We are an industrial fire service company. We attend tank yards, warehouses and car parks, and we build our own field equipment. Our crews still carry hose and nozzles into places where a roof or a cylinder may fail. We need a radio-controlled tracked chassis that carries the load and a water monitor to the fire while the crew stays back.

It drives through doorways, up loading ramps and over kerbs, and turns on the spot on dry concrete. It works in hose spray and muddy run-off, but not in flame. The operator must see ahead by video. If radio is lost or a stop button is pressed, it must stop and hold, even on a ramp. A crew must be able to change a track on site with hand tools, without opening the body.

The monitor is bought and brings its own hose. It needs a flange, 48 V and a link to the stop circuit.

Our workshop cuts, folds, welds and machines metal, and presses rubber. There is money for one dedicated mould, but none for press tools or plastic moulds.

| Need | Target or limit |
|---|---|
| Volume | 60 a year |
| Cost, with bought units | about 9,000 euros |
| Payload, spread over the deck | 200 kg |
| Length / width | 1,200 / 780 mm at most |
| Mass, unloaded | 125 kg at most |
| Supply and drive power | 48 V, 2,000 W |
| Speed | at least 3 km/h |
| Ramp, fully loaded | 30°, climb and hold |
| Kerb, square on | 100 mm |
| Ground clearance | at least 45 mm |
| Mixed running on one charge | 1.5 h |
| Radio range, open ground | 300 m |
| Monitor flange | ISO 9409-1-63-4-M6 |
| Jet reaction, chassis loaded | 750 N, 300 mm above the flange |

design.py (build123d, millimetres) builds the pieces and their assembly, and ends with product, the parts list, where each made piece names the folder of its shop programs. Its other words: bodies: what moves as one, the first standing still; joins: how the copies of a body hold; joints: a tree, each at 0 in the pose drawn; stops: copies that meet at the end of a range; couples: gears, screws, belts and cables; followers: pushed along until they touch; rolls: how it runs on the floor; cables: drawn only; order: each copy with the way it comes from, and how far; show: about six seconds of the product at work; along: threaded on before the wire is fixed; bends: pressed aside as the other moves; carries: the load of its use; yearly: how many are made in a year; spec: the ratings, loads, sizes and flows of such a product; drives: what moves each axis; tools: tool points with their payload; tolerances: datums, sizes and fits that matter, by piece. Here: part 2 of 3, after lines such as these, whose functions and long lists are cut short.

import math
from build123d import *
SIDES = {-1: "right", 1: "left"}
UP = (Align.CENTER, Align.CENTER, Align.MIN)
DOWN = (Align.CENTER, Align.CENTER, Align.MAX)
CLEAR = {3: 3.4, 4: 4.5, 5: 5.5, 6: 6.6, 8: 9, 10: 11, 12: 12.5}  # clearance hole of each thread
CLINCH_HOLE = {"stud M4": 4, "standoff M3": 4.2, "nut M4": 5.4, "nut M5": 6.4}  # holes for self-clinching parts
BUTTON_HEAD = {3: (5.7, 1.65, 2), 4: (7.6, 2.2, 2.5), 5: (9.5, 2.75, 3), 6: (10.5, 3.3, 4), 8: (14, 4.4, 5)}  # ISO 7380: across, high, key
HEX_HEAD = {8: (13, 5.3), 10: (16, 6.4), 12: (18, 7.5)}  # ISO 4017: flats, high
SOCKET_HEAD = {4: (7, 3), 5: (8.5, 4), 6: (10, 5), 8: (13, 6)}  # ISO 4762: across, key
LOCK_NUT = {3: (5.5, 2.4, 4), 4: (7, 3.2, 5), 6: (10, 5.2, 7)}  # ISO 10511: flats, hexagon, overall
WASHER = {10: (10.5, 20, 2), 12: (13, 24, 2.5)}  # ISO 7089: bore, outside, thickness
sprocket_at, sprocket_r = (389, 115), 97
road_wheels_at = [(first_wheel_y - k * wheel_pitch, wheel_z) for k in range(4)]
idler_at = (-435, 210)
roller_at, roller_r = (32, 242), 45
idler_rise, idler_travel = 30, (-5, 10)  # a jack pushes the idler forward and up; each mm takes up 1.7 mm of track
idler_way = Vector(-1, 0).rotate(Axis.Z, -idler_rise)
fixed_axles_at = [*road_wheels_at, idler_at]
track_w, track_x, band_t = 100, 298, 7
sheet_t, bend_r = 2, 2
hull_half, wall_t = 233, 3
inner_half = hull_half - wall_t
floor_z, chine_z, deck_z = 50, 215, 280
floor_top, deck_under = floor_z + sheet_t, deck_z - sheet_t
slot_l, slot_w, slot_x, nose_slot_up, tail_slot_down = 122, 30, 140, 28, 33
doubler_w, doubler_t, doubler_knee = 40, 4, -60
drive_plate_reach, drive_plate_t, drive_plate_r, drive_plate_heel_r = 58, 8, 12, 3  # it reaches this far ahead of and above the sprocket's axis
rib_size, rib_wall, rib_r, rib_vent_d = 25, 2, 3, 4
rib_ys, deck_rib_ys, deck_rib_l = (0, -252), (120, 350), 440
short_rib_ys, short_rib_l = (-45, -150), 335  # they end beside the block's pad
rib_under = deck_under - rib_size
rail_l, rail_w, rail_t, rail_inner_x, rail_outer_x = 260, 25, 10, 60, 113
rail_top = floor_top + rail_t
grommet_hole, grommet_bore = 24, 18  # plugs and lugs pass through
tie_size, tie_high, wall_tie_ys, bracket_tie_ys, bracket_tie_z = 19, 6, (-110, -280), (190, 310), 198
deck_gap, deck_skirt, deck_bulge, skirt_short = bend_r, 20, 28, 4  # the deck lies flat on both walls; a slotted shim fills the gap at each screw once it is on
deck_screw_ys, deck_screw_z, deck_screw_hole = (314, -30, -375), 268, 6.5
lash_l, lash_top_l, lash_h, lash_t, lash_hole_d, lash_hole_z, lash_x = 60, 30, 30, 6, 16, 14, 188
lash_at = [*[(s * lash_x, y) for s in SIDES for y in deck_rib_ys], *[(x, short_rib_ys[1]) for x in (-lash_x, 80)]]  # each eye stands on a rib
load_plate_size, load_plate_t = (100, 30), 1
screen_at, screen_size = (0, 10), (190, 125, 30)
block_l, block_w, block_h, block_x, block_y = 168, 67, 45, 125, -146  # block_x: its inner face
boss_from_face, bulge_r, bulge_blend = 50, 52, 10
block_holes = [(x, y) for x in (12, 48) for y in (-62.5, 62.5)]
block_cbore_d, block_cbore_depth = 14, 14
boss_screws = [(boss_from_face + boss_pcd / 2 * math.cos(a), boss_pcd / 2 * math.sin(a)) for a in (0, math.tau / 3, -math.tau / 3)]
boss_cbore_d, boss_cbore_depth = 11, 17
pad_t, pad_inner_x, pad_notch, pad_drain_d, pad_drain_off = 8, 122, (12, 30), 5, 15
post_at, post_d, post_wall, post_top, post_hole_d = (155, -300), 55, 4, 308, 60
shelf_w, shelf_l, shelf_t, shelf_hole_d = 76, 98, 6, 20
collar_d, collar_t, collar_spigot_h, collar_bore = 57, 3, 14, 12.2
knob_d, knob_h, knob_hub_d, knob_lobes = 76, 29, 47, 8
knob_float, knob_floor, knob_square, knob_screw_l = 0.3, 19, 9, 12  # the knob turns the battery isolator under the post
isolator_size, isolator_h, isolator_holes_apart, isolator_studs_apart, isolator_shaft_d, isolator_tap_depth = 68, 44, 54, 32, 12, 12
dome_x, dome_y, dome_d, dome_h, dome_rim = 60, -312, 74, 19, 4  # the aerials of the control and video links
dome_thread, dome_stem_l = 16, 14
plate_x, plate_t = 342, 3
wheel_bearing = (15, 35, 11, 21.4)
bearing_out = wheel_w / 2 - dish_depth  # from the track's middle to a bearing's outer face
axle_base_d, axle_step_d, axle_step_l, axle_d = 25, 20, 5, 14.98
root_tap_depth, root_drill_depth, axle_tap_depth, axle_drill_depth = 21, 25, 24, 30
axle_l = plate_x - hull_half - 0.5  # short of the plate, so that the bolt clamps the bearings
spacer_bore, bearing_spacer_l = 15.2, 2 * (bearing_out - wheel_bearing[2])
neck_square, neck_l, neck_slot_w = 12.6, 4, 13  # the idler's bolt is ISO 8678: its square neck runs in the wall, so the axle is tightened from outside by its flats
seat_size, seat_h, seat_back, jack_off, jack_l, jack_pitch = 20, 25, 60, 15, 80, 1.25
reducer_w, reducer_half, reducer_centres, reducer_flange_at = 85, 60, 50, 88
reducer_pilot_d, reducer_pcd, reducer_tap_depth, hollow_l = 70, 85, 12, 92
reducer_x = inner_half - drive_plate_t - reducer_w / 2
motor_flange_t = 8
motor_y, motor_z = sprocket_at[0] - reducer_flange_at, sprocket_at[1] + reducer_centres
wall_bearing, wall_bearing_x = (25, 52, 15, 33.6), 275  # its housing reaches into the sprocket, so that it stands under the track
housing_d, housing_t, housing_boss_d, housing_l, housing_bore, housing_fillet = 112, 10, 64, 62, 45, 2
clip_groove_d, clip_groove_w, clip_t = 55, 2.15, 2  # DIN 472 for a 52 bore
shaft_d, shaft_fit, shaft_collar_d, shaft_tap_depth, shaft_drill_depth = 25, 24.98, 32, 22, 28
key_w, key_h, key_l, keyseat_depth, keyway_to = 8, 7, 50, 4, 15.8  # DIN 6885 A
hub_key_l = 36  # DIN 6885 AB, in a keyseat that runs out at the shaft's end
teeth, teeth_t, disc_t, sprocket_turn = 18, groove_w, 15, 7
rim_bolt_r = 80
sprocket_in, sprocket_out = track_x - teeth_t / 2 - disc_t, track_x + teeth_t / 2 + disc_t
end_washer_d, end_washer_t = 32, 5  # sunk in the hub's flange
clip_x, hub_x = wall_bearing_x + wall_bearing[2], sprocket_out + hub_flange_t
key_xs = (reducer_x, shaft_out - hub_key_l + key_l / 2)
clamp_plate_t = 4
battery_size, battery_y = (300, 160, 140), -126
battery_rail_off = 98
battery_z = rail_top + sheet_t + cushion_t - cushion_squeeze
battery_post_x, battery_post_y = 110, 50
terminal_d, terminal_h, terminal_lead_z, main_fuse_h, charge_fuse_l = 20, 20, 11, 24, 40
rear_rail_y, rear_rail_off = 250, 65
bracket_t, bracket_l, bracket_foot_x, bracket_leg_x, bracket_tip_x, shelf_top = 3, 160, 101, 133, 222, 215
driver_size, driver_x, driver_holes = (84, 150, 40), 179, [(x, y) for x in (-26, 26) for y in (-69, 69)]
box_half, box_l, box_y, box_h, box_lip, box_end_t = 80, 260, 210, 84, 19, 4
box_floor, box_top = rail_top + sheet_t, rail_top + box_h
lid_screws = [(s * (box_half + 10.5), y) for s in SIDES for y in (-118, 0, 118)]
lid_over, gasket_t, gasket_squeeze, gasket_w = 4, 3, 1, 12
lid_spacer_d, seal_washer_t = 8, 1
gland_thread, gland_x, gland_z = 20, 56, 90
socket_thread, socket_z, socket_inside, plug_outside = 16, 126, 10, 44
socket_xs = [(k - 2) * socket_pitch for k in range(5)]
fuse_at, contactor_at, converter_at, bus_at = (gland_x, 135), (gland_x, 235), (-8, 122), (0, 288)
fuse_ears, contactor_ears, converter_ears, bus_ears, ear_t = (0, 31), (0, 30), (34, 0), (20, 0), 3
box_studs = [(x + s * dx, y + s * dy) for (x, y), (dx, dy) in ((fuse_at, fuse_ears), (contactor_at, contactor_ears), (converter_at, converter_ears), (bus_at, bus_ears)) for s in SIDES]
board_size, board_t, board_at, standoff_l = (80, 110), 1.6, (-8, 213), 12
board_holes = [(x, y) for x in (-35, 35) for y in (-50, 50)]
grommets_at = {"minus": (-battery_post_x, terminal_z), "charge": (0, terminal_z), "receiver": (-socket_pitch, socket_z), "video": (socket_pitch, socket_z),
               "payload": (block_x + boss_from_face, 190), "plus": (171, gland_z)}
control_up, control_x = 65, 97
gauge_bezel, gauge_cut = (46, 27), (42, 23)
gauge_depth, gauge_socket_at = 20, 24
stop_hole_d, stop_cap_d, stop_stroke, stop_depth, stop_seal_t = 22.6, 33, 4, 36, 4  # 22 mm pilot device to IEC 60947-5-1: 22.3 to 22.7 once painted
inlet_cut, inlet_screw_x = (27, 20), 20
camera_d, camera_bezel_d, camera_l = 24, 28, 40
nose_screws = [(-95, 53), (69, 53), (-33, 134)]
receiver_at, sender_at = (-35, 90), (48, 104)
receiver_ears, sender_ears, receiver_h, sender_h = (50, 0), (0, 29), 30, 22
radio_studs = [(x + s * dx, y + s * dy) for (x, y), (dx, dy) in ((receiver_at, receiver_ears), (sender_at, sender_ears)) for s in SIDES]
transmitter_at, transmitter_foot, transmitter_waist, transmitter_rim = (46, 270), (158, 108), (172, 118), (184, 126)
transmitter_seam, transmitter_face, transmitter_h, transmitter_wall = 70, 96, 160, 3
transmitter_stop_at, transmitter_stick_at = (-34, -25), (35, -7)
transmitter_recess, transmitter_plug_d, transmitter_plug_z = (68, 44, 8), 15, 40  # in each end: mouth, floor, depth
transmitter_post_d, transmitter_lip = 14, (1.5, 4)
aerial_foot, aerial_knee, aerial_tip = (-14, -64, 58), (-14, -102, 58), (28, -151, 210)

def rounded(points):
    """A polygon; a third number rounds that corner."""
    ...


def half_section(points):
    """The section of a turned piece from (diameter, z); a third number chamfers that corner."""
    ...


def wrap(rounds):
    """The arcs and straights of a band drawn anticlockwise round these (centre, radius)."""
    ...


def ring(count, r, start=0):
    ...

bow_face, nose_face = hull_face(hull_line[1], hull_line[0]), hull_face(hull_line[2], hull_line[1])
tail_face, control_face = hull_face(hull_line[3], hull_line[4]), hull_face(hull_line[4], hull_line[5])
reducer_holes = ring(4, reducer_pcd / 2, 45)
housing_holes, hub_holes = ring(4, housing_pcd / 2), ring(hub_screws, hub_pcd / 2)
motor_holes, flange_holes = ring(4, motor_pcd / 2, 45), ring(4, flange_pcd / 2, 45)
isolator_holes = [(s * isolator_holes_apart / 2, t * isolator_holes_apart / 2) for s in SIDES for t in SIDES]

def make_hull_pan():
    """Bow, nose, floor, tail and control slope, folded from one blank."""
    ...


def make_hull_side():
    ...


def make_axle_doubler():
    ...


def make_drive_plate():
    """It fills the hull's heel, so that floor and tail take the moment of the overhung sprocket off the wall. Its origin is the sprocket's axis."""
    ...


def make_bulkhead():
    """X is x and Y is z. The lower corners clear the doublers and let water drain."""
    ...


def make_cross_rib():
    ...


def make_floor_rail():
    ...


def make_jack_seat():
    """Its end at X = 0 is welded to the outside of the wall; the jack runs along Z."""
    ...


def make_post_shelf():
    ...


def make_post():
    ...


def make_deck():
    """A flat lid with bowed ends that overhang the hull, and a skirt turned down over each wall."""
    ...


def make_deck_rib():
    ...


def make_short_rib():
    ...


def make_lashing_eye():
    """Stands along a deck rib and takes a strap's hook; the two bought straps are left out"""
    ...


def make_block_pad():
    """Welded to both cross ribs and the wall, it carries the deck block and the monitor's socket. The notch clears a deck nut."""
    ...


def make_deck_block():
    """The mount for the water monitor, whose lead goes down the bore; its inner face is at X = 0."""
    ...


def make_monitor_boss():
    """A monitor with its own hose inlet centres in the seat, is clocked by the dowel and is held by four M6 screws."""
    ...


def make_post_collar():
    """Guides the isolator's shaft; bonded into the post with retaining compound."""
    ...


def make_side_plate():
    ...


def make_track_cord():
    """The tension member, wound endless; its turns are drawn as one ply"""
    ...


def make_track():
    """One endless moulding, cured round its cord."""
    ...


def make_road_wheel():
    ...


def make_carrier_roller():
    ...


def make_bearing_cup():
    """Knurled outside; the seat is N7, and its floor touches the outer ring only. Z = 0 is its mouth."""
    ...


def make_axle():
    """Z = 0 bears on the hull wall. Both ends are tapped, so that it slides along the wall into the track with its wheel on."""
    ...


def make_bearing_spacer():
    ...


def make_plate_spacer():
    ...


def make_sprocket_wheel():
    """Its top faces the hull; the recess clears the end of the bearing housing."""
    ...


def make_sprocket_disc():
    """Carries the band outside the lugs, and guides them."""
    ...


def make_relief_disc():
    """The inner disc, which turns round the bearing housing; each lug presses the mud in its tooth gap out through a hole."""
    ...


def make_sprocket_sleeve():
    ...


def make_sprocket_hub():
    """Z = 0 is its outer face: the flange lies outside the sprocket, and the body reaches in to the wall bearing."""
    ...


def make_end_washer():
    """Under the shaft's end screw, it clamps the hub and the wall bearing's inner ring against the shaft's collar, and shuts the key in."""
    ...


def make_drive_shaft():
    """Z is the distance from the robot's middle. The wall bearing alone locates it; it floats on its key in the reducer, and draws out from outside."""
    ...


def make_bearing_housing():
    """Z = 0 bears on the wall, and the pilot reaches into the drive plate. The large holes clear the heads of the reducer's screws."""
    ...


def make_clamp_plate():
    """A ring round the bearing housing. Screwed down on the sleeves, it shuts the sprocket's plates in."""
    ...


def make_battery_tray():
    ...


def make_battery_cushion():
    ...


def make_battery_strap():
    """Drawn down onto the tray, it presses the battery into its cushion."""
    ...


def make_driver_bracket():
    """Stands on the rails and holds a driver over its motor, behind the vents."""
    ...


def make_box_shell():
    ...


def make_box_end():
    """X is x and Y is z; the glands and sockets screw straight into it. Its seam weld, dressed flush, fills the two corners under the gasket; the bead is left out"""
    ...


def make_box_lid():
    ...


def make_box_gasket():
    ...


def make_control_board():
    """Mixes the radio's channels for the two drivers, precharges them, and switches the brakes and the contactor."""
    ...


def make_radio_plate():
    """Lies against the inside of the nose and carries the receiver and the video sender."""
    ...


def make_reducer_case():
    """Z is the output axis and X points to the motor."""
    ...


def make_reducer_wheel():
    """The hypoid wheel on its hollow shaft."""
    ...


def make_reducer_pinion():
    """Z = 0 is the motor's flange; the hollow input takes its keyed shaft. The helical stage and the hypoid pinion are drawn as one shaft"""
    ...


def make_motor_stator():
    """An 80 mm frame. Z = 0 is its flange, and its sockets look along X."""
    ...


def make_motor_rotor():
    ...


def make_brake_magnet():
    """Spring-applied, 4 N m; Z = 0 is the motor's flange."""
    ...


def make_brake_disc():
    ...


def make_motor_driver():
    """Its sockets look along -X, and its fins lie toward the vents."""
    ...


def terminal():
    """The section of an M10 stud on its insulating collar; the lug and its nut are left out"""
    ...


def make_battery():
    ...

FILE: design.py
def make_main_fuse():
    """It screws onto the plus post, skirts its collar, and carries the lead's stud."""
    with BuildPart() as fuse:
        revolve(half_section([(terminal_d + 0.4, 0), (28, 0), (28, main_fuse_h, 1), (0, main_fuse_h), (0, terminal_h + 2), (10, terminal_h + 2), (10, 6), (terminal_d + 0.4, 6)]), Axis.Z)
        revolve(Pos(0, 0, main_fuse_h) * terminal(), Axis.Z)
    return fuse.part


def make_charge_fuse():
    """It screws onto the pack's charging socket."""
    with BuildPart() as fuse:
        revolve(half_section([(16, 0), (20, 0), (20, charge_fuse_l - 8, 2), (9, charge_fuse_l - 8), (9, charge_fuse_l), (0, charge_fuse_l), (0, 10), (16, 10)]), Axis.Z)
    return fuse.part


def make_terminal_boot():
    """It grips a terminal's collar; the lead leaves along Y."""
    with BuildPart() as boot:
        Cylinder(terminal_d / 2 + 2.5, terminal_h + 4, align=UP)
        fillet(boot.edges().sort_by(Axis.Z)[-1], 3)
        for d, mode in ((12, Mode.ADD), (8, Mode.SUBTRACT)):
            with BuildSketch(Plane.XZ), Locations((0, terminal_lead_z)):
                Circle(d / 2)
            extrude(amount=-terminal_d, mode=mode)
        Cylinder(terminal_d / 2 - 0.6, terminal_h + 1, align=UP, mode=Mode.SUBTRACT)
    return boot.part


def make_isolator():
    """Z = 0 is its mounting face; the two studs point down."""
    with BuildPart() as isolator:
        with BuildSketch():
            RectangleRounded(isolator_size, isolator_size, 8)
        extrude(amount=-isolator_h)
        for x in (s * isolator_studs_apart / 2 for s in SIDES):
            revolve(Pos(x, 0, -isolator_h) * Rot(180, 0, 0) * terminal(), Axis((x, 0, 0), (0, 0, 1)))
        with Locations(*isolator_holes):
            Hole(5 / 2, isolator_tap_depth)
        revolve(half_section([(0, 0), (isolator_shaft_d + 0.1, 0), (isolator_shaft_d + 0.1, -9.9), (30.2, -9.9), (30.2, -20.1), (0, -20.1)]), Axis.Z, mode=Mode.SUBTRACT)
    return isolator.part


def make_isolator_shaft():
    """The switch's rotor and its extension, squared and tapped for the knob."""
    shoulder = post_top + collar_t + knob_float - rib_under + shelf_t
    with BuildPart() as shaft:
        revolve(half_section([(0, -20), (30, -20), (30, -10), (isolator_shaft_d, -10), (isolator_shaft_d, shoulder), (0, shoulder)]), Axis.Z)
        with BuildSketch(Plane.XY.offset(shoulder)):
            Rectangle(knob_square - 0.05, knob_square - 0.05)
            Circle(isolator_shaft_d / 2 - 0.1, mode=Mode.INTERSECT)
            Circle(5 / 2, mode=Mode.SUBTRACT)
        extrude(amount=knob_floor - 1)
    return shaft.part


def eared(size, ears):
    """The foot of a unit that sits on two M4 studs."""
    with BuildSketch() as foot:
        RectangleRounded(*size, 3)
        with Locations(ears, (-ears[0], -ears[1])):
            Circle(CLEAR[4] / 2, mode=Mode.SUBTRACT)
    return foot.sketch


def make_fuse_holder():
    """The main lead runs through it, and its fuse guards the tap on top."""
    with BuildPart() as holder:
        extrude(eared((26, 74), fuse_ears), ear_t)
        Box(26, 46, 20, align=UP)
        with GridLocations(0, 28, 1, 2):
            Cylinder(4, 30, align=UP)
    return holder.part


def make_contactor():
    with BuildPart() as contactor:
        extrude(eared((38, 72), contactor_ears), ear_t)
        with BuildSketch():
            RectangleRounded(38, 44, 6)
        extrude(amount=54)
        with Locations((0, 0, gland_z - box_floor)):
            Box(14, 47, 14)  # the main terminals
    return contactor.part


def make_converter():
    with BuildPart() as converter:
        extrude(eared((80, 46), converter_ears), ear_t)
        Box(54, 46, 24, align=UP)
        with Locations((0, -11, 24)), GridLocations(7, 0, 7, 1):
            Box(3, 24, 10, mode=Mode.SUBTRACT)
    return converter.part


def make_bus_block():
    """Both poles run through its foot to each tower; the fused taps are on top of the towers."""
    with BuildPart() as block:
        extrude(eared((2 * gland_x + 28, 22), bus_ears), ear_t)
        with GridLocations(2 * gland_x, 0, 2, 1):
            Box(28, 22, 36, align=UP)
    return block.part


def make_receiver():
    with BuildPart() as receiver:
        extrude(eared((112, 60), receiver_ears), ear_t)
        Box(84, 60, receiver_h, align=UP)
    return receiver.part


def make_video_sender():
    with BuildPart() as sender:
        extrude(eared((36, 70), sender_ears), ear_t)
        Box(36, 42, sender_h, align=UP)
    return sender.part


def make_dome_aerial():
    """The deck is its ground plane; its coaxial lead leaves through the M16 x 1.5 stem."""
    with BuildPart() as dome:
        with BuildSketch(Plane.XZ):
            with BuildLine():
                Polyline((0, dome_h), (0, -dome_stem_l), (dome_thread / 2 - 1, -dome_stem_l), (dome_thread / 2, 1 - dome_stem_l), (dome_thread / 2, 0), (dome_d / 2, 0), (dome_d / 2, dome_rim))
                TangentArc((0, dome_h), (dome_d / 2, dome_rim), tangent=(1, 0))
            make_face()
        revolve(axis=Axis.Z)
    return dome.part


def make_camera():
    with BuildPart() as camera:
        revolve(half_section([(0, -camera_l), (camera_d, -camera_l, 1), (camera_d, 0), (camera_bezel_d, 0), (camera_bezel_d, 3, 1), (16, 3), (12, 1), (0, 1)]), Axis.Z)
    return camera.part


def make_gauge():
    """Snaps into its cut-out."""
    w, h = gauge_cut[0] - 0.5, gauge_cut[1] - 0.5
    with BuildPart() as gauge:
        Box(*gauge_bezel, 2.5, align=UP)
        chamfer(gauge.edges().group_by(Axis.Z)[-1], 1)
        with Locations((0, 0, 2.5)):
            Box(34, 16, 1.6, mode=Mode.SUBTRACT)
        Box(w, h, gauge_depth, align=DOWN)
        Box(12, 8, gauge_socket_at, align=DOWN)  # its two-pole socket
        extrude(Plane.XZ * rounded([(-w / 2 - 0.9, -sheet_t), (-w / 2, -10), (w / 2, -10), (w / 2 + 0.9, -sheet_t)]), 4, both=True)
        with GridLocations(w - 4.4, 0, 2, 1):
            Box(2, h, gauge_depth, align=DOWN, mode=Mode.SUBTRACT)  # room for the catches to spring back
    return gauge.part


def make_stop_switch():
    with BuildPart() as switch:
        revolve(half_section([(0, -stop_depth), (20, -stop_depth, 1), (20, -16), (22, -16), (22, stop_seal_t), (29, stop_seal_t), (29, 12, 1.5), (16.1, 12), (16.1, 0), (18, 0), (18, -8.1), (0, -8.1)]), Axis.Z)
    return switch.part


def make_stop_button():
    with BuildPart() as button:
        revolve(half_section([(0, -8.1 + stop_stroke), (17.8, -8.1 + stop_stroke), (17.8, 0), (16, 0), (16, 17), (stop_cap_d, 17, 1), (stop_cap_d, 25, 2), (stop_cap_d / 2, 26.5), (0, 26.5)]), Axis.Z)
    return button.part


def make_charging_inlet():
    with BuildPart() as inlet:
        with BuildSketch():
            add(Face(Wire(wrap([((inlet_screw_x, 0), 5.5), ((0, 2), 12), ((-inlet_screw_x, 0), 5.5), ((0, -2), 12)]))))
            with GridLocations(2 * inlet_screw_x, 0, 2, 1):
                Circle(CLEAR[3] / 2, mode=Mode.SUBTRACT)
        extrude(amount=ear_t)
        with BuildSketch():
            RectangleRounded(29, 26, 4)
        extrude(amount=8)  # the dust cap
        with BuildSketch(), Locations((0, 13)):
            Rectangle(24, 4)
        extrude(amount=6)
        with BuildSketch():
            RectangleRounded(inlet_cut[0] - 0.4, inlet_cut[1] - 0.4, 3)
        extrude(amount=-gauge_depth)
    return inlet.part


def make_knob():
    with BuildPart() as knob:
        revolve(half_section([(0, 0), (knob_hub_d, 0, 1), (knob_hub_d, 13), (knob_d - 14, knob_h - 9), (knob_d, knob_h - 9, 1.5), (knob_d, knob_h, 1.5), (knob_d - 18, knob_h), (30, knob_floor), (0, knob_floor)]), Axis.Z)
        with PolarLocations(knob_d / 2 + 16, knob_lobes):
            Cylinder(20, knob_h, align=UP, mode=Mode.SUBTRACT)
        Box(knob_square, knob_square, knob_floor, align=UP, mode=Mode.SUBTRACT)
    return knob.part


def make_knob_screw():
    with BuildPart() as screw:
        revolve(half_section([(0, -knob_screw_l), (5, -knob_screw_l, 0.5), (5, 0), (0, 0)]), Axis.Z)
        with BuildSketch():
            RegularPolygon(13, 6)
            Circle(12.5, mode=Mode.INTERSECT)
        extrude(amount=9)
        with Locations((0, 0, 9)):
            Hole(8.5, 1)
    return screw.part


def make_load_plate():
    """States the least deck load for the jet; the print is left out"""
    with BuildPart() as plate:
        with BuildSketch():
            RectangleRounded(*load_plate_size, 3)
        extrude(amount=load_plate_t)
    return plate.part


def make_video_screen():
    """The operator's receiver and screen, lying on its back."""
    w, length, h = screen_size
    with BuildPart() as screen:
        Box(w, length, h, align=UP)
        fillet(screen.edges().filter_by(Axis.Z), 10)
        with Locations((0, 0, h)):
            Box(156, 90, 4, mode=Mode.SUBTRACT)
        with Locations(*[(s * 80, length / 2 + 30, h / 2) for s in SIDES]):
            Cylinder(5, 64, rotation=(90, 0, 0))  # its aerials
    return screen.part


def make_transmitter_case():
    """A belly box with a guard round its controls; its front looks along -Y."""
    inside = [(w - 2 * transmitter_wall, d - 2 * transmitter_wall) for w, d in (transmitter_waist, transmitter_rim)]
    sky = Plane.YZ * rounded([(-70, 159), (-22, 156, 20), (-8, 149, 10), (8, 150, 10), (22, 142, 10), (70, 145), (70, 170), (-70, 170)])
    sag = Plane.XZ * Pos(0, 149 + 320) * Circle(320)
    with BuildPart() as lip:
        with BuildSketch(Plane.XY.offset(transmitter_h)):
            RectangleRounded(*[size + 2 * transmitter_lip[0] for size in transmitter_rim], 19)
            RectangleRounded(*[size - 5 for size in transmitter_rim], 16, mode=Mode.SUBTRACT)
        extrude(amount=-24)
        with BuildPart(mode=Mode.INTERSECT):
            extrude(Pos(0, 0, -transmitter_lip[1]) * sky, 100, both=True)
            extrude(Pos(0, 0, -transmitter_lip[1]) * sag, transmitter_rim[1])
    with BuildPart() as case:
        for z, size in ((0, transmitter_foot), (transmitter_seam, (transmitter_foot[0] + 6, transmitter_foot[1] + 4))):
            with BuildSketch(Plane.XY.offset(z)):
                RectangleRounded(*size, 14)
        loft()
        (mouth, floor, depth), (end, front) = transmitter_recess, (size / 2 + 3 for size in transmitter_foot)
        for s in SIDES:
            recess = rounded([(s * end, -mouth / 2), (s * end, mouth / 2), (s * (end - depth), floor / 2, 6), (s * (end - depth), -floor / 2, 6)])
            extrude(recess, transmitter_seam - 3, dir=(0, 0, 1), mode=Mode.SUBTRACT)
        with Locations((0, 0, transmitter_plug_z)):
            Cylinder(transmitter_plug_d / 2, 2 * (end - 4), rotation=(0, 90, 0))  # the capped sockets
        with Locations(*[(s * (end - x), t * (front - y)) for s in SIDES for t in SIDES for x, y in ((6, 15), (19, 6))]):
            Cylinder(transmitter_post_d / 2, transmitter_seam, align=UP)  # a post on each side of each corner
        for z, size in ((transmitter_seam, transmitter_waist), (transmitter_h, transmitter_rim)):
            with BuildSketch(Plane.XY.offset(z)):
                RectangleRounded(*size, 18)
        loft()
        with BuildSketch(Plane.XY.offset(transmitter_seam - 3)):
            RectangleRounded(transmitter_waist[0] + 4, transmitter_waist[1] + 4, 20)
        extrude(amount=6)
        with Locations((0, 0, transmitter_seam - 9)), GridLocations(transmitter_waist[0] - 22, transmitter_waist[1] - 22, 2, 2):
            Cylinder(12, 16, align=UP)  # screw bosses at the seam
        for z, size in zip((transmitter_face, transmitter_h), inside):
            with BuildSketch(Plane.XY.offset(z)):
                RectangleRounded(*size, 15)
        loft(mode=Mode.SUBTRACT)
        add(lip.part)
        extrude(sky, 100, both=True, mode=Mode.SUBTRACT)
        extrude(sag, transmitter_rim[1], mode=Mode.SUBTRACT)
        with BuildSketch(Plane.XZ), Locations((0, 118)), GridLocations(83, 0, 2, 1):
            RectangleRounded(61, 32, 3)
        extrude(amount=transmitter_rim[1], mode=Mode.SUBTRACT)
        with BuildSketch(Plane.YZ), Locations((0, 116)), GridLocations(43, 0, 2, 1):
            RectangleRounded(33, 28, 3)
        extrude(amount=transmitter_rim[0], both=True, mode=Mode.SUBTRACT)
        with Locations((0, 28, transmitter_face)), GridLocations(26, 0, 5, 1):
            Cylinder(6, 4, align=UP)  # toggle switches
            Cylinder(2, 18, align=UP)
        with BuildSketch(Plane.XZ), Locations((aerial_foot[0], aerial_foot[2])):
            Circle(9)
        extrude(amount=-aerial_foot[1])
    return case.part


def make_transmitter_aerial():
    foot, knee, tip = (Vector(*p) for p in (aerial_foot, aerial_knee, aerial_tip))
    with BuildPart() as aerial:
        with BuildSketch(Plane(foot, z_dir=(0, -1, 0))):
            Circle(5.5)
        extrude(amount=(knee - foot).length)
        with Locations(knee):
            Sphere(6.5)
        with Locations(Plane(knee, z_dir=tip - knee)):
            Cone(6, 3.5, (tip - knee).length, align=UP)
    return aerial.part


def make_transmitter_stick():
    with BuildPart() as stick:
        revolve(half_section([(0, 0), (36, 0), (34, 4), (12, 14), (12, 42, 2), (0, 42)]), Axis.Z)
    return stick.part


def make_transmitter_stop_collar():
    with BuildPart() as collar:
        revolve(half_section([(0, 0), (22, 0), (28, 8), (28, 14), (0, 14)]), Axis.Z)
    return collar.part


def make_transmitter_stop():
    with BuildPart() as button:
        revolve(half_section([(0, 14), (30, 14, 1), (30, 24, 2), (0, 24)]), Axis.Z)
    return button.part


# ======== Standard parts

def hexagon(flats):
    with BuildSketch() as sketch:
        RegularPolygon(flats / 2, 6, major_radius=False)
    return sketch.sketch


def make_hex_bolt(d, length):
    flats, head = HEX_HEAD[d]
    with BuildPart() as bolt:
        extrude(hexagon(flats), head)
        revolve(half_section([(0, 0), (1.2 * flats, 0), (1.2 * flats, head, 0.1 * flats), (0, head)]), Axis.Z, mode=Mode.INTERSECT)
        revolve(half_section([(0, -length), (d, -length, 0.6), (d, 0), (0, 0)]), Axis.Z)
    return bolt.part


def make_socket_screw(d, length):
    across_head, key = SOCKET_HEAD[d]
    with BuildPart() as screw:
        revolve(half_section([(0, -length), (d, -length, 0.1 * d), (d, 0), (across_head, 0), (across_head, d, 0.08 * d), (0, d)]), Axis.Z)
        extrude(Plane.XY.offset(d) * hexagon(key), -0.55 * d, mode=Mode.SUBTRACT)
    return screw.part


def make_button_screw(d, length):
    across_head, high, key = BUTTON_HEAD[d]
    with BuildPart() as screw:
        with BuildSketch(Plane.XZ):
            with BuildLine():
                Polyline((0.6 * key, high), (0, high), (0, -length), (0.4 * d, -length), (d / 2, 0.1 * d - length), (d / 2, 0), (across_head / 2, 0), (across_head / 2, 0.15 * high))
                RadiusArc((0.6 * key, high), (across_head / 2, 0.15 * high), 0.55 * across_head)
            make_face()
        revolve(axis=Axis.Z)
        extrude(Plane.XY.offset(high) * hexagon(key), -0.6 * high, mode=Mode.SUBTRACT)
    return screw.part


def make_lock_nut(d):
    flats, body, overall = LOCK_NUT[d]
    with BuildPart() as nut:
        extrude(hexagon(flats), body)
        revolve(half_section([(0, 0), (0.94 * flats, 0), (0.94 * flats, overall, 0.07 * flats), (0, overall)]), Axis.Z)
        Hole(d / 2)
    return nut.part


def make_nut(d, flats, high):
    with BuildPart() as nut:
        extrude(hexagon(flats), high)
        Hole(d / 2)
    return nut.part


def make_panel_nut(d):
    return make_nut(d, d + 5, 5)


def make_rim_bolt():
    """ISO 7380-2 M6 x 65: a button head on a flange."""
    shank = make_button_screw(6, 65)
    with BuildPart() as bolt:
        add(shank)
        Cylinder(13.6 / 2, 1.2, align=UP)
    return bolt.part


def make_rim_nut():
    """DIN 6926 M6: a lock nut on a flange."""
    body = make_lock_nut(6)
    with BuildPart() as nut:
        add(body)
        revolve(half_section([(6, 0), (14.2, 0), (14.2, 1.1), (9, 2.2), (6, 2.2)]), Axis.Z)
    return nut.part


def make_idler_bolt():
    """ISO 8678 M12 x 25: a cup head and a short square neck."""
    across_head, high, length = 26.8, 6.9, 25
    with BuildPart() as bolt:
        with BuildSketch(Plane.XZ):
            with BuildLine():
                Polyline((0, high), (0, -length), (5.4, -length), (6, 0.6 - length), (6, 0), (across_head / 2, 0), (across_head / 2, 1))
                TangentArc((0, high), (across_head / 2, 1), tangent=(1, 0))
            make_face()
        revolve(axis=Axis.Z)
        Box(neck_square, neck_square, neck_l, align=DOWN)
    return bolt.part


def make_deck_shim():
    """Its slot opens upward, along Y."""
    with BuildPart() as shim:
        with BuildSketch():
            RectangleRounded(14, 14, 2)
            with Locations((0, 5)):
                SlotCenterToCenter(10, CLEAR[5], rotation=90, mode=Mode.SUBTRACT)
        extrude(amount=deck_gap)
    return shim.part


def make_washer(bore, outside, t):
    with BuildPart() as washer:
        Cylinder(outside / 2, t, align=UP)
        Hole(bore / 2)
    return washer.part


def make_clinch_nut(d, outside):
    shank = CLINCH_HOLE[f"nut M{d}"]
    with BuildPart() as nut:
        revolve(half_section([(d, -0.9), (shank, -0.9), (shank, 0), (outside, 0), (outside, 2), (d, 2)]), Axis.Z)
    return nut.part


def make_clinch_stud():
    with BuildPart() as stud:
        revolve(half_section([(0, 0), (4, 0), (4, 12, 0.45), (0, 12)]), Axis.Z)
    return stud.part


def make_standoff():
    """Tapped through; the board's screw, set in thread lock, seals it."""
    with BuildPart() as standoff:
        Cylinder(CLINCH_HOLE["standoff M3"] / 2, standoff_l, align=UP)
        Hole(3 / 2)
    return standoff.part


def make_cable_tie():
    """A tie on its self-adhesive base; the cable runs along X."""
    with BuildPart() as tie:
        Box(tie_size, tie_size, 2.5, align=UP)
        with Locations((0, 0, tie_high)):
            Cylinder(4.2, 4, rotation=(0, 90, 0))
            Cylinder(3, 4, rotation=(0, 90, 0), mode=Mode.SUBTRACT)
    return tie.part


def make_inner_ring(bore, outside, width, split_d):
    with BuildPart() as inner:
        revolve(half_section([(bore, 0, 0.5), (split_d, 0), (split_d, width), (bore, width, 0.5)]), Axis.Z)
    return inner.part


def make_outer_ring(bore, outside, width, split_d):
    """With its balls and seals."""
    lip, land = split_d + 0.1, outside - 5
    with BuildPart() as outer:
        revolve(half_section([(lip, 0.4), (land, 0.4), (land, 0), (outside, 0, 0.5), (outside, width, 0.5), (land, width), (land, width - 0.4), (lip, width - 0.4)]), Axis.Z)
    return outer.part


def make_circlip():
    with BuildPart() as clip:
        with BuildSketch():
            Circle(clip_groove_d / 2)
            with Locations((1, 0)):
                Circle(clip_groove_d / 2 - 3.7, mode=Mode.SUBTRACT)
            Rectangle(clip_groove_d, 12, align=(Align.MIN, Align.CENTER), mode=Mode.SUBTRACT)
        extrude(amount=clip_t)
    return clip.part


def make_key():
    """It lies along Z, with its underside at X = 0."""
    with BuildPart() as key:
        with BuildSketch(Plane.YZ):
            SlotOverall(key_l, key_w, rotation=90)
        extrude(amount=key_h)
    return key.part


def make_hub_key():
    """Its round end lies as a full key's does; the outer end is square."""
    full = make_key()
    with BuildPart() as key:
        add(full)
        split(bisect_by=Plane.XY.offset(hub_key_l - key_l / 2), keep=Keep.BOTTOM)
    return key.part


def make_gland(d, flats, high, bore):
    with BuildPart() as gland:
        extrude(hexagon(flats), 3.5)
        revolve(half_section([(0, -8), (d, -8), (d, 5.5), (1.11 * flats, 5.5), (1.11 * flats, high, 2.5), (0, high)]), Axis.Z)
        Hole(bore / 2)
    return gland.part


def make_panel_socket():
    """An M12 socket to IEC 61076-2 on an M16 x 1.5 stem, with a seal under its hexagon."""
    with BuildPart() as socket:
        extrude(hexagon(18), 4)
        revolve(half_section([(0, -socket_inside), (socket_thread, -socket_inside, 0.8), (socket_thread, 4), (12, 4), (12, 14, 0.6), (0, 14)]), Axis.Z)
    return socket.part


def make_plug():
    """Moulded on its lead; Z = 0 is its socket's seat."""
    with BuildPart() as plug:
        revolve(half_section([(12, 5), (15, 5, 0.5), (15, 18, 0.5), (13, 18), (13, 34), (8, plug_outside), (0, plug_outside), (0, 14), (12, 14)]), Axis.Z)
    return plug.part


def make_socket_cap():
    """Seals the monitor's socket while none is fitted."""
    with BuildPart() as cap:
        revolve(half_section([(12, 5), (15, 5, 0.5), (15, 18, 1), (0, 18), (0, 14), (12, 14)]), Axis.Z)
    return cap.part


def make_grommet():
    lip = grommet_hole + 4
    with BuildPart() as grommet:
        revolve(half_section([(grommet_bore, -2, 0.8), (lip, -2, 0.8), (lip, 0), (grommet_hole, 0), (grommet_hole, sheet_t), (lip, sheet_t), (lip, sheet_t + 2, 0.8), (grommet_bore, sheet_t + 2, 0.8)]), Axis.Z)
    return grommet.part


# ======== Where the copies stand; pieces of both sides list the right side first

OVER = Rot(0, 180, 0)


def across(x, at=(0, 0), way=1):
    """Z along x (or -x) and Y up, at this (y, z)."""
    return Plane((x, *at), x_dir=(0, way, 0), z_dir=(way, 0, 0)).location


def fore_aft(y, at=(0, 0), way=1):
    """Z along y (or -y) and Y up, at this (x, z)."""
    return Plane((at[0], y, at[1]), x_dir=(-way, 0, 0), z_dir=(0, way, 0)).location


def flanks(x, t, at=(0, 0)):
    """A flat piece of thickness t on each side, its inner face x from the middle."""
    return [across(-x - t, at), across(x, at)]


def outward(x, spots):
    return [across(s * x, at, s) for s in SIDES for at in spots]


def inward(x, spots):
    return [across(s * x, at, -s) for s in SIDES for at in spots]


def on_sprockets(x, spots=((0, 0),), turn=Location()):
    return [across(s * x, sprocket_at, s) * Rot(0, 0, s * sprocket_turn) * Pos(*p) * turn for s in SIDES for p in spots]


def on(place, spots, z=0, turn=Location()):
    return [place * Pos(*p, z) * turn for p in spots]


stations_at = [*fixed_axles_at, roller_at]
axle_washer_places = [across(s * (inner_half - doubler_t * (at != roller_at)), at, -s) for s in SIDES for at in (*road_wheels_at, roller_at)]
bearing_places = [across(s * x, at, s) for s in SIDES for at in stations_at for x in (track_x - bearing_out, track_x + bearing_spacer_l / 2)]
jack_way = Vector(0, idler_way.X, idler_way.Y)
jack_lines = [Plane((s * (hull_half + jack_off), *idler_at), x_dir=(s, 0, 0), z_dir=-jack_way).location for s in SIDES]  # Z runs back from the idler's axis
motor_places = [Plane((s * reducer_x, motor_y, motor_z), x_dir=(-s, 0, 0), z_dir=(0, 1, 0)).location for s in SIDES]
facing = {s: Pos(0, rear_rail_y) * Rot(0, 0, 90 - 90 * s) for s in SIDES}  # X points outward
block_place, box_place = Pos(block_x, block_y, deck_z), Pos(0, 0, box_floor)

box_ends = {s: box_y + s * box_l / 2 for s in SIDES}
lid_under = box_top + gasket_t - gasket_squeeze
board_place = Pos(*board_at, rail_top + standoff_l)
nose, control = nose_face.location, control_face.location * Pos(0, control_up)
camera_place, isolator_place = bow_face.location * Pos(0, nose_slot_up), Pos(*post_at, rib_under - shelf_t)
inlet_screws = [(control_x + s * inlet_screw_x, 0) for s in SIDES]
pad_place, battery_top = block_place * Pos(0, 0, -sheet_t - pad_t), Pos(0, battery_y + battery_post_y, battery_z + battery_size[2])
socket_places = [*[fore_aft(y, (x, socket_z), s) for s, y in box_ends.items() for x in socket_xs], pad_place * Pos(boss_from_face, 0, pad_t)]
plus_terminal, minus_terminal = battery_top * Pos(battery_post_x, 0, main_fuse_h) * Rot(0, 0, -90), battery_top * Pos(-battery_post_x, 0)
isolator_terminals = [isolator_place * Pos(s * isolator_studs_apart / 2, 0, -isolator_h) * OVER for s in SIDES]
battery_screws = [(s * x, battery_y + t * battery_rail_off) for x in (rail_outer_x, rail_inner_x) for s in SIDES for t in SIDES]
rear_screws = [(s * x, rear_rail_y + t * rear_rail_off) for x in (rail_outer_x, rail_inner_x) for s in SIDES for t in SIDES]
knob_place, transmitter_place = Pos(*post_at, post_top + collar_t + knob_float), Pos(*transmitter_at, deck_z)
here = Location()

places = {
    "Hull pan": [here],
    "Hull side": flanks(inner_half, wall_t),
    "Axle doubler": flanks(inner_half - doubler_t, doubler_t),
    "Drive plate": flanks(inner_half - drive_plate_t, drive_plate_t, sprocket_at),
    "Floor rail": [Pos(0, y + s * off, floor_top) for y, off in ((battery_y, battery_rail_off), (rear_rail_y, rear_rail_off)) for s in SIDES],
    "Bulkhead": [fore_aft(rib_ys[0] + sheet_t / 2, way=-1)],
    "Cross rib": [Pos(0, y, rib_under + rib_size / 2) for y in rib_ys],
    "Jack seat": [line * Pos(-jack_off, 0, seat_back) for line in jack_lines],
    "Post shelf": [Pos(*post_at, rib_under - shelf_t)],
    "Post": [Pos(*post_at, rib_under)],
    "Post collar": [Pos(*post_at, post_top)],
    "Knob": [knob_place],
    "Knob screw": [knob_place * Pos(0, 0, knob_floor)],
    "Deck": [here],
    "Deck rib": [Pos(0, y, rib_under + rib_size / 2) for y in deck_rib_ys],
    "Short rib": [Pos((short_rib_l - deck_rib_l) / 2, y, rib_under + rib_size / 2) for y in short_rib_ys],
    "Lashing eye": [fore_aft(y - lash_t / 2, (x, deck_z)) for x, y in lash_at],
    "Deck screw": outward(hull_half + deck_gap + sheet_t, [(y, deck_screw_z) for y in deck_screw_ys]),
    "Deck shim": outward(hull_half, [(y, deck_screw_z) for y in deck_screw_ys]),
    "Deck nut": inward(inner_half, [(y, deck_screw_z) for y in deck_screw_ys]),
    "Deck block": [block_place],
    "Block pad": [pad_place],
    "Block screw": on(block_place, block_holes, block_h - block_cbore_depth),
    "Monitor boss": [block_place * Pos(boss_from_face, 0, block_h)],
    "Load plate": [across(block_x, (block_y, deck_z + block_h / 2), -1)],
    "Boss screw": on(block_place, boss_screws, boss_cbore_depth, OVER),
    "Dome aerial": [Pos(s * dome_x, dome_y, deck_z) for s in SIDES],
    "Aerial nut": [Pos(s * dome_x, dome_y, deck_under) * OVER for s in SIDES],
    "Track": [across(s * track_x) for s in SIDES],
    "Track cord": [across(s * track_x) for s in SIDES],
    "Side plate": flanks(plate_x, plate_t),
    "Plate washer": outward(plate_x + plate_t, stations_at),
    "Plate bolt": outward(plate_x + plate_t + WASHER[10][2], stations_at),
    "Axle": outward(hull_half, stations_at),
    "Axle washer": axle_washer_places,
    "Axle bolt": inward(inner_half - doubler_t - WASHER[12][2], road_wheels_at),
    "Idler bolt": [across(s * (inner_half - doubler_t), idler_at, -s) * Rot(0, 0, s * idler_rise) for s in SIDES],
    "Roller bolt": inward(inner_half - WASHER[12][2], [roller_at]),
    "Road wheel": outward(track_x, fixed_axles_at),
    "Carrier roller": outward(track_x, [roller_at]),
    "Bearing cup": [across(s * (track_x + t * bearing_out), at, s * t) for s in SIDES for at in stations_at for t in SIDES],
    "Wheel bearing inner": bearing_places,
    "Wheel bearing outer": bearing_places,
    "Bearing spacer": outward(track_x - bearing_spacer_l / 2, stations_at),
    "Plate spacer": outward(track_x + bearing_out, stations_at),
    "Jack screw": [line * Pos(0, 0, axle_base_d / 2 + jack_l) for line in jack_lines],
    "Jack nut": [line * Pos(0, 0, seat_back + seat_size / 2) for line in jack_lines],
    "Reducer case": [across(s * reducer_x, sprocket_at, -1) for s in SIDES],
    "Reducer wheel": on_sprockets(reducer_x),
    "Reducer pinion": motor_places,
    "Reducer screw": [p for wall in outward(hull_half, [sprocket_at]) for p in on(wall, reducer_holes)],
    "Motor stator": motor_places,
    "Motor rotor": motor_places,
    "Brake magnet": motor_places,
    "Brake disc": motor_places,
    "Motor screw": [p for m in motor_places for p in on(m, motor_holes, -motor_flange_t, OVER)],
    "Drive shaft": on_sprockets(0),
    "Key": on_sprockets(key_xs[0], [(shaft_d / 2 - keyseat_depth, 0)]),
    "Hub key": on_sprockets(key_xs[1], [(shaft_d / 2 - keyseat_depth, 0)]),
    "Bearing housing": outward(hull_half, [sprocket_at]),
    "Housing screw": [p for h in outward(hull_half, [sprocket_at]) for p in on(h, housing_holes, housing_t)],
    "Wall bearing inner": outward(wall_bearing_x, [sprocket_at]),
    "Wall bearing outer": outward(wall_bearing_x, [sprocket_at]),
    "Circlip": outward(clip_x, [sprocket_at]),
    "Sprocket hub": on_sprockets(hub_x, turn=Rot(180, 0, 0)),
    "Relief disc": on_sprockets(sprocket_in),
    "Sprocket disc": on_sprockets(sprocket_out - disc_t),
    "Sprocket wheel": on_sprockets(sprocket_out - disc_t, turn=OVER),
    "Rim bolt": on_sprockets(sprocket_out, ring(teeth, rim_bolt_r)),
    "Rim nut": on_sprockets(sprocket_in, ring(teeth, rim_bolt_r), OVER),
    "Sprocket sleeve": on_sprockets(sprocket_in, hub_holes),
    "Hub screw": on_sprockets(sprocket_in - clamp_plate_t, hub_holes, OVER),
    "Clamp plate": on_sprockets(sprocket_in - clamp_plate_t),
    "End washer": on_sprockets(hub_x - end_washer_t),
    "End screw": on_sprockets(hub_x),
    "Battery tray": [Pos(0, battery_y, rail_top)],
    "Battery cushion": [Pos(0, battery_y, rail_top + sheet_t)],
    "Battery": [Pos(0, battery_y, battery_z)],
    "Main fuse": [battery_top * Pos(battery_post_x, 0)],
    "Charge fuse": [fore_aft(battery_y + battery_post_y + 6, grommets_at["charge"])],
    "Terminal boot": [plus_terminal, minus_terminal, *isolator_terminals],
    "Battery strap": [Pos(s * rail_inner_x, battery_y, rail_top + sheet_t) for s in SIDES],
    "Rail screw": [*on(here, battery_screws[:4], rail_top + sheet_t), *on(here, battery_screws[4:], rail_top + 2 * sheet_t),
                   *on(here, rear_screws[:4], rail_top + bracket_t), *on(here, rear_screws[4:], box_floor + seal_washer_t)],
    "Seal washer": on(here, rear_screws[4:], box_floor),
    "Driver bracket": [facing[s] * Pos(0, 0, rail_top) for s in SIDES],
    "Motor driver": [facing[s] * Pos(driver_x, 0, shelf_top) for s in SIDES],
    "Driver nut": [p for s in SIDES for p in on(facing[s] * Pos(driver_x, 0), driver_holes, shelf_top - bracket_t, OVER)],
    "Driver screw": [p for s in SIDES for p in on(facing[s] * Pos(driver_x, 0), driver_holes, shelf_top + 4)],
    "Box shell": [Pos(0, box_y, rail_top)],
    "Box end": [fore_aft(y - s * box_end_t, way=s) for s, y in box_ends.items()],
    "Box gasket": [Pos(0, box_y, box_top - gasket_squeeze / 2)],
    "Box lid": [Pos(0, box_y, lid_under)],
    "Lid nut": on(Pos(0, box_y), lid_screws, box_top - sheet_t, OVER),
    "Lid spacer": on(Pos(0, box_y), lid_screws, box_top),
    "Lid screw": on(Pos(0, box_y), lid_screws, lid_under + sheet_t),
    "Gland": [fore_aft(y, (t * gland_x, gland_z), s) for s, y in box_ends.items() for t in SIDES],
    "Panel socket": socket_places,
    "Plug": socket_places[:-1],
    "Socket cap": socket_places[-1:],
    "Stud": [*on(here, box_studs, rail_top), *on(nose, radio_studs, -sheet_t, OVER)],
    "Stud nut": [*on(box_place, box_studs, ear_t), *on(nose, radio_studs, -2 * sheet_t - ear_t, OVER)],
    "Fuse holder": on(box_place, [fuse_at]),
    "Contactor": on(box_place, [contactor_at]),
    "Converter": on(box_place, [converter_at]),
    "Bus block": on(box_place, [bus_at]),
    "Standoff": on(board_place, board_holes, -standoff_l),
    "Control board": [board_place],
    "Board screw": on(board_place, board_holes, board_t),
    "Grommet": [fore_aft(rib_ys[0] - sheet_t / 2, at) for at in grommets_at.values()],
    "Cable tie": [*inward(inner_half, [(y, socket_z) for y in wall_tie_ys]), *[across(bracket_t - bracket_leg_x, (y, bracket_tie_z)) for y in bracket_tie_ys]],
    "Isolator": [isolator_place],
    "Isolator shaft": [isolator_place],
    "Isolator screw": on(isolator_place, isolator_holes, shelf_t),
    "Radio plate": [nose * Pos(0, 0, -2 * sheet_t)],
    "Nose nut": on(nose, nose_screws, -2 * sheet_t, OVER),
    "Nose screw": on(nose, nose_screws),
    "Receiver": on(nose, [receiver_at], -2 * sheet_t, OVER),
    "Video sender": on(nose, [sender_at], -2 * sheet_t, OVER),
    "Camera": [camera_place],
    "Camera nut": [camera_place * Pos(0, 0, -sheet_t) * OVER],
    "Gauge": [control * Pos(-control_x, 0)],
    "Stop switch": [control],
    "Stop button": [control],
    "Stop seal": [control],
    "Stop nut": [control * Pos(0, 0, -sheet_t) * OVER],
    "Charging inlet": [control * Pos(control_x, 0)],
    "Inlet screw": on(control, inlet_screws, ear_t),
    "Inlet nut": on(control, inlet_screws, -sheet_t, OVER),
    "Video screen": [Pos(*screen_at, deck_z)],
    "Transmitter case": [transmitter_place],
    "Transmitter aerial": [transmitter_place],
    "Transmitter stick": on(transmitter_place, [transmitter_stick_at], transmitter_face),
    "Transmitter stop collar": on(transmitter_place, [transmitter_stop_at], transmitter_face),
    "Transmitter stop": on(transmitter_place, [transmitter_stop_at], transmitter_face),
}


def every(name, piece):
    return [place * piece for place in places[name]]


if __name__ == "__main__":
    assembly = Compound(children=[
        *every("Hull pan", make_hull_pan()),  # Hull pan
        *every("Hull side", make_hull_side()),  # Hull side
        *every("Axle doubler", make_axle_doubler()),  # Axle doubler
        *every("Drive plate", make_drive_plate()),  # Drive plate
        *every("Floor rail", make_floor_rail()),  # Floor rail
        *every("Bulkhead", make_bulkhead()),  # Bulkhead
        *every("Cross rib", make_cross_rib()),  # Cross rib
        *every("Jack seat", make_jack_seat()),  # Jack seat
        *every("Post shelf", make_post_shelf()),  # Post shelf
        *every("Post", make_post()),  # Post
        *every("Post collar", make_post_collar()),  # Post collar
        *every("Knob", make_knob()),  # Knob
        *every("Knob screw", make_knob_screw()),  # Knob screw
        *every("Deck", make_deck()),  # Deck
        *every("Deck rib", make_deck_rib()),  # Deck rib
        *every("Short rib", make_short_rib()),  # Short rib
        *every("Lashing eye", make_lashing_eye()),  # Lashing eye
        *every("Deck screw", make_button_screw(5, 10)),  # Deck screw
        *every("Deck nut", make_clinch_nut(5, 8.7)),  # Deck nut
        *every("Deck shim", make_deck_shim()),  # Deck shim
        *every("Deck block", make_deck_block()),  # Deck block
        *every("Block pad", make_block_pad()),  # Block pad
        *every("Block screw", make_socket_screw(8, 45)),  # Block screw
        *every("Monitor boss", make_monitor_boss()),  # Monitor boss
        *every("Load plate", make_load_plate()),  # Load plate
        *every("Boss screw", make_socket_screw(6, 40)),  # Boss screw
        *every("Dome aerial", make_dome_aerial()),  # Dome aerial
        *every("Aerial nut", make_panel_nut(dome_thread)),  # Aerial nut
        *every("Track", make_track()),  # Track
        *every("Track cord", make_track_cord()),  # Track cord
        *every("Side plate", make_side_plate()),  # Side plate
        *every("Plate washer", make_washer(*WASHER[10])),  # Plate washer
        *every("Plate bolt", make_hex_bolt(10, 25)),  # Plate bolt
        *every("Axle", make_axle()),  # Axle
        *every("Axle washer", make_washer(*WASHER[12])),  # Axle washer
        *every("Axle bolt", make_hex_bolt(12, 25)),  # Axle bolt
        *every("Idler bolt", make_idler_bolt()),  # Idler bolt
        *every("Roller bolt", make_hex_bolt(12, 20)),  # Roller bolt
        *every("Road wheel", make_road_wheel()),  # Road wheel
        *every("Carrier roller", make_carrier_roller()),  # Carrier roller
        *every("Bearing cup", make_bearing_cup()),  # Bearing cup
        *every("Wheel bearing inner", make_inner_ring(*wheel_bearing)),  # Wheel bearing inner
        *every("Wheel bearing outer", make_outer_ring(*wheel_bearing)),  # Wheel bearing outer
        *every("Bearing spacer", make_bearing_spacer()),  # Bearing spacer
        *every("Plate spacer", make_plate_spacer()),  # Plate spacer
        *every("Jack screw", make_hex_bolt(8, jack_l)),  # Jack screw
        *every("Jack nut", make_nut(8, 13, 6.8)),  # Jack nut
        *every("Reducer case", make_reducer_case()),  # Reducer case
        *every("Reducer wheel", make_reducer_wheel()),  # Reducer wheel
        *every("Reducer pinion", make_reducer_pinion()),  # Reducer pinion
        *every("Reducer screw", make_socket_screw(8, 20)),  # Reducer screw
        *every("Motor stator", make_motor_stator()),  # Motor stator
        *every("Motor rotor", make_motor_rotor()),  # Motor rotor
        *every("Brake magnet", make_brake_magnet()),  # Brake magnet
        *every("Brake disc", make_brake_disc()),  # Brake disc
        *every("Motor screw", make_socket_screw(6, 20)),  # Motor screw
        *every("Drive shaft", make_drive_shaft()),  # Drive shaft
        *every("Key", make_key()),  # Key
        *every("Hub key", make_hub_key()),  # Hub key
        *every("Bearing housing", make_bearing_housing()),  # Bearing housing
        *every("Housing screw", make_socket_screw(6, 20)),  # Housing screw
        *every("Wall bearing inner", make_inner_ring(*wall_bearing)),  # Wall bearing inner
        *every("Wall bearing outer", make_outer_ring(*wall_bearing)),  # Wall bearing outer
        *every("Circlip", make_circlip()),  # Circlip
        *every("Sprocket hub", make_sprocket_hub()),  # Sprocket hub
        *every("Relief disc", make_relief_disc()),  # Relief disc
        *every("Sprocket disc", make_sprocket_disc()),  # Sprocket disc
        *every("Sprocket wheel", make_sprocket_wheel()),  # Sprocket wheel
        *every("Rim bolt", make_rim_bolt()),  # Rim bolt
        *every("Rim nut", make_rim_nut()),  # Rim nut
        *every("Sprocket sleeve", make_sprocket_sleeve()),  # Sprocket sleeve
        *every("Hub screw", make_socket_screw(8, 70)),  # Hub screw
        *every("Clamp plate", make_clamp_plate()),  # Clamp plate
        *every("End washer", make_end_washer()),  # End washer
        *every("End screw", make_button_screw(8, 20)),  # End screw
        *every("Battery tray", make_battery_tray()),  # Battery tray
        *every("Battery cushion", make_battery_cushion()),  # Battery cushion
        *every("Battery", make_battery()),  # Battery
        *every("Main fuse", make_main_fuse()),  # Main fuse
        *every("Charge fuse", make_charge_fuse()),  # Charge fuse
        *every("Terminal boot", make_terminal_boot()),  # Terminal boot
        *every("Battery strap", make_battery_strap()),  # Battery strap
        *every("Rail screw", make_socket_screw(6, 10)),  # Rail screw
        *every("Seal washer", make_washer(6.1, 11, seal_washer_t)),  # Seal washer
        *every("Driver bracket", make_driver_bracket()),  # Driver bracket
        *every("Motor driver", make_motor_driver()),  # Motor driver
        *every("Driver nut", make_clinch_nut(4, 7.9)),  # Driver nut
        *every("Driver screw", make_socket_screw(4, 10)),  # Driver screw
        *every("Box shell", make_box_shell()),  # Box shell
        *every("Box end", make_box_end()),  # Box end
        *every("Box gasket", make_box_gasket()),  # Box gasket
        *every("Box lid", make_box_lid()),  # Box lid
        *every("Lid nut", make_clinch_nut(4, 7.9)),  # Lid nut
        *every("Lid spacer", make_washer(4.3, lid_spacer_d, gasket_t - gasket_squeeze)),  # Lid spacer
        *every("Lid screw", make_button_screw(4, 10)),  # Lid screw
        *every("Gland", make_gland(gland_thread, 24, 27, 12.7)),  # Gland
        *every("Panel socket", make_panel_socket()),  # Panel socket
        *every("Plug", make_plug()),  # Plug
        *every("Socket cap", make_socket_cap()),  # Socket cap
        *every("Stud", make_clinch_stud()),  # Stud
        *every("Stud nut", make_lock_nut(4)),  # Stud nut
        *every("Fuse holder", make_fuse_holder()),  # Fuse holder
        *every("Contactor", make_contactor()),  # Contactor
        *every("Converter", make_converter()),  # Converter
        *every("Bus block", make_bus_block()),  # Bus block
        *every("Standoff", make_standoff()),  # Standoff
        *every("Control board", make_control_board()),  # Control board
        *every("Board screw", make_button_screw(3, 6)),  # Board screw
        *every("Grommet", make_grommet()),  # Grommet
        *every("Cable tie", make_cable_tie()),  # Cable tie
        *every("Isolator", make_isolator()),  # Isolator
        *every("Isolator shaft", make_isolator_shaft()),  # Isolator shaft
        *every("Isolator screw", make_socket_screw(5, 16)),  # Isolator screw
        *every("Radio plate", make_radio_plate()),  # Radio plate
        *every("Nose nut", make_clinch_nut(5, 8.7)),  # Nose nut
        *every("Nose screw", make_button_screw(5, 8)),  # Nose screw
        *every("Receiver", make_receiver()),  # Receiver
        *every("Video sender", make_video_sender()),  # Video sender
        *every("Camera", make_camera()),  # Camera
        *every("Camera nut", make_panel_nut(camera_d)),  # Camera nut
        *every("Gauge", make_gauge()),  # Gauge
        *every("Stop switch", make_stop_switch()),  # Stop switch
        *every("Stop button", make_stop_button()),  # Stop button
        *every("Stop seal", make_washer(22, 30, stop_seal_t)),  # Stop seal
        *every("Stop nut", make_panel_nut(22)),  # Stop nut
        *every("Charging inlet", make_charging_inlet()),  # Charging inlet
        *every("Inlet screw", make_button_screw(3, 10)),  # Inlet screw
        *every("Inlet nut", make_lock_nut(3)),  # Inlet nut
        *every("Transmitter case", make_transmitter_case()),  # Transmitter case
        *every("Transmitter aerial", make_transmitter_aerial()),  # Transmitter aerial
        *every("Transmitter stick", make_transmitter_stick()),  # Transmitter stick
        *every("Transmitter stop collar", make_transmitter_stop_collar()),  # Transmitter stop collar
        *every("Transmitter stop", make_transmitter_stop()),  # Transmitter stop
        *every("Video screen", make_video_screen()),  # Video screen
    ])


# ======== The product

def copies(name, *which):
    """The names of a piece's copies, or of those at these indices."""
    names = [f"{name}-{k + 1}" for k in range(len(places[name]))]
    return [names[k] for k in which] if which else names


def sided(s, *names):
    """The copies of these pieces on one side."""
    return [c for n in names for c in (copies(n)[:len(places[n]) // 2] if s < 0 else copies(n)[len(places[n]) // 2:])]


def one(s, name, k=0):
    return sided(s, name)[k]


def made(name, material, finish, **more):
    return {name: {"folder": name.lower().replace(" ", "_"), "material": material, "finish": finish, **more}}


def bought(name, sold_as, finish="zinc steel", **more):
    return {name: {"bought": sold_as, "finish": finish, **more}}


def thread(male, d, pitch, start, end):
    return {"male": male, "d": d, "pitch": pitch, "from": list(start), "to": list(end)}


RED, STEEL, ALUMINIUM, SHEET_ALUMINIUM = "#c4201f paint", "mild steel S235", "aluminium 6061-T6", "aluminium 5052-H32"
MOTOR = "brushless motor 48 V 1000 W, 3000 rpm, 80 frame, IP65, with Hall sensors and 12 V spring brake"
REDUCER = "helical-hypoid reducer size 50, 30:1, 130 N m, with lip seals"
ISOLATOR = "rotary battery isolator switch 60 V 300 A, IP67, with detents and extension shaft"
RADIO = "industrial radio transmitter with stop channel, 300 m"
STOP = "emergency stop switch 22 mm, latching, 2 NC contacts 6 A, IP67 with sealed back"
KNOB = "lobed knob 76 with 9 mm square and cap screw"

pieces = {
    **made("Hull pan", STEEL, RED),
    **made("Hull side", STEEL, RED),
    **made("Axle doubler", STEEL, RED),
    **made("Drive plate", STEEL, RED),
    **made("Floor rail", STEEL, RED),
    **made("Bulkhead", STEEL, RED),
    **made("Cross rib", STEEL, RED),
    **made("Jack seat", STEEL, RED),
    **made("Post shelf", STEEL, RED),
    **made("Post", STEEL, RED),
    **made("Post collar", ALUMINIUM, "aluminium"),
    **made("Deck", STEEL, RED),
    **made("Deck rib", STEEL, RED),
    **made("Short rib", STEEL, RED),
    **made("Lashing eye", STEEL, RED),
    **made("Deck block", ALUMINIUM, "#34363a anodised aluminium"),
    **made("Block pad", STEEL, RED),
    **made("Monitor boss", ALUMINIUM, "aluminium"),
    **made("Track", "rubber NR", "black rubber"),
    **made("Side plate", STEEL, RED),
    **made("Axle", "steel C45+QT", "zinc steel",
           threads=[thread(False, 12, 1.75, (0, 0, 0), (0, 0, root_tap_depth)), thread(False, 10, 1.5, (0, 0, axle_l), (0, 0, axle_l - axle_tap_depth))]),
    **made("Road wheel", "HDPE", "black plastic"),  # high-molecular-weight polyethylene
    **made("Carrier roller", "HDPE", "#3a3c40 plastic"),
    **made("Bearing cup", STEEL, "zinc steel"),
    **made("Bearing spacer", STEEL, "zinc steel"),
    **made("Plate spacer", STEEL, RED),
    **made("Drive shaft", "steel C45", "zinc steel"),
    **made("Bearing housing", ALUMINIUM, "aluminium"),
    **made("End washer", STEEL, "zinc steel"),
    **made("Sprocket hub", "steel C45", "zinc steel"),
    **made("Relief disc", "HDPE", "black plastic"),
    **made("Sprocket disc", "HDPE", "black plastic"),
    **made("Sprocket wheel", "HDPE", "black plastic"),
    **made("Sprocket sleeve", STEEL, "zinc steel"),
    **made("Clamp plate", STEEL, "zinc steel"),
    **made("Battery tray", STEEL, "black paint"),
    **made("Battery cushion", "foam", "black rubber"),
    **made("Battery strap", STEEL, "black paint"),
    **made("Driver bracket", SHEET_ALUMINIUM, "aluminium"),
    **made("Box shell", SHEET_ALUMINIUM, "aluminium"),
    **made("Box end", SHEET_ALUMINIUM, "aluminium"),
    **made("Box gasket", "foam", "black rubber"),  # closed-cell EPDM
    **made("Box lid", SHEET_ALUMINIUM, "aluminium"),
    **made("Control board", "FR4", "green plastic"),
    **made("Radio plate", STEEL, "zinc steel"),
    **bought("Reducer case", REDUCER, "dark grey paint", material="aluminium A380", grams=2200,
             threads=[*[thread(False, 8, 1.25, (x, y, s * reducer_w / 2), (x, y, s * (reducer_w / 2 - reducer_tap_depth))) for x, y in reducer_holes for s in SIDES],
                      *[thread(False, 6, 1, (reducer_flange_at, reducer_centres + y, z), (reducer_flange_at - 13, reducer_centres + y, z)) for y, z in motor_holes]]),
    **bought("Reducer wheel", REDUCER, "steel", material="case-hardening steel 16MnCr5", grams=1200),
    **bought("Reducer pinion", REDUCER, "steel", material="case-hardening steel 16MnCr5", grams=700),
    **bought("Motor stator", MOTOR, "black paint", material=ALUMINIUM, grams=2400),
    **bought("Motor rotor", MOTOR, "steel", material="steel C45", grams=1000),
    **bought("Brake magnet", MOTOR, "dark grey paint", material=STEEL, grams=650),
    **bought("Brake disc", MOTOR, "steel", material=STEEL, grams=100),
    **bought("Motor driver", "brushless motor driver 48 V, 30 A rated, 50 A peak, with ready output, IP65", "aluminium", material=ALUMINIUM, grams=800),
    **bought("Battery", "lithium battery pack 48 V 30 Ah with 100 A protection board and thermistor, IP65", "black plastic", material="ABS", grams=9800,
             threads=[thread(True, 10, 1.5, *[(battery_post_x, battery_post_y, battery_size[2] + z) for z in (6, terminal_h)]),
                      thread(True, 16, 1, *[(0, battery_post_y + y, battery_size[2] + terminal_lead_z) for y in (6, 14)])]),
    **bought("Main fuse", "terminal fuse 58 V 80 A for an M10 post", "black plastic", material="PBT-GF30 V0", grams=60, threads=[thread(False, 10, 1.5, (0, 0, 6), (0, 0, terminal_h + 2))]),
    **bought("Charge fuse", "charging plug with fuse 58 V 15 A and blocking diode, IP67", "black plastic", material="PBT-GF30 V0", grams=30, threads=[thread(False, 16, 1, (0, 0, 0), (0, 0, 10))]),
    **bought("Terminal boot", "insulating boot for an M10 terminal", "black rubber", material="rubber EPDM"),
    **bought("Isolator", ISOLATOR, "red plastic", material="PBT-GF30 V0", grams=260, threads=[thread(False, 5, 0.8, (x, y, 0), (x, y, -isolator_tap_depth)) for x, y in isolator_holes]),
    **bought("Isolator shaft", ISOLATOR, "steel", material="stainless steel 303", grams=100,
             threads=[thread(False, 5, 0.8, *[(0, 0, (knob_place.position - isolator_place.position).Z + z) for z in (knob_floor - 1, 0)])]),
    **bought("Fuse holder", "feed-through terminal 125 A with a tap fuse 58 V 5 A", "black plastic", material="PBT-GF30 V0", grams=70),
    **bought("Contactor", "DC contactor 48 V 150 A, 12 V coil", "black plastic", material="PBT-GF30 V0", grams=220),
    **bought("Converter", "DC-DC converter 48 V to 12 V 5 A", "aluminium", material=ALUMINIUM, grams=110),
    **bought("Bus block", "two-pole distribution terminal block 125 A with tap fuses 58 V of 10, 2 and 1 A", "grey plastic", material="PBT-GF30 V0", grams=180),
    **bought("Receiver", "industrial radio receiver 12 V with two stop relays and aerial socket, 300 m, IP67", "black plastic", material="ABS", grams=160),
    **bought("Video sender", "video transmitter 12 V 2 W with aerial socket, IP67", "black paint", material=ALUMINIUM, grams=45),
    **bought("Dome aerial", "wideband dome aerial 74 mm with M16 x 1.5 stem and lead, IP67", "#eeeee2 plastic", material="ASA", grams=70,
             threads=[thread(True, dome_thread, 1.5, (0, 0, 0), (0, 0, -dome_stem_l))]),
    **bought("Camera", "panel camera 12 V 1 W, M24 x 1, IP67", "#26292b plastic", material=ALUMINIUM, grams=45, threads=[thread(True, camera_d, 1, (0, 0, 0), (0, 0, -camera_l))]),
    **bought("Camera nut", "panel nut M24 x 1", material=STEEL, threads=[thread(False, camera_d, 1, (0, 0, 0), (0, 0, 5))]),
    **bought("Gauge", "snap-in battery gauge 48 V, potted, IP67", "#26292b plastic", material="ABS", grams=20),
    **bought("Stop switch", STOP, "chrome", material="zinc", grams=45, threads=[thread(True, 22, 1, (0, 0, 0), (0, 0, -16))]),

    **bought("Stop button", STOP, "#e03a26 plastic", material="PC", grams=10),
    **bought("Stop seal", STOP, "black rubber", material="rubber NBR"),
    **bought("Stop nut", "panel nut M22 x 1", material=STEEL, threads=[thread(False, 22, 1, (0, 0, 0), (0, 0, 5))]),
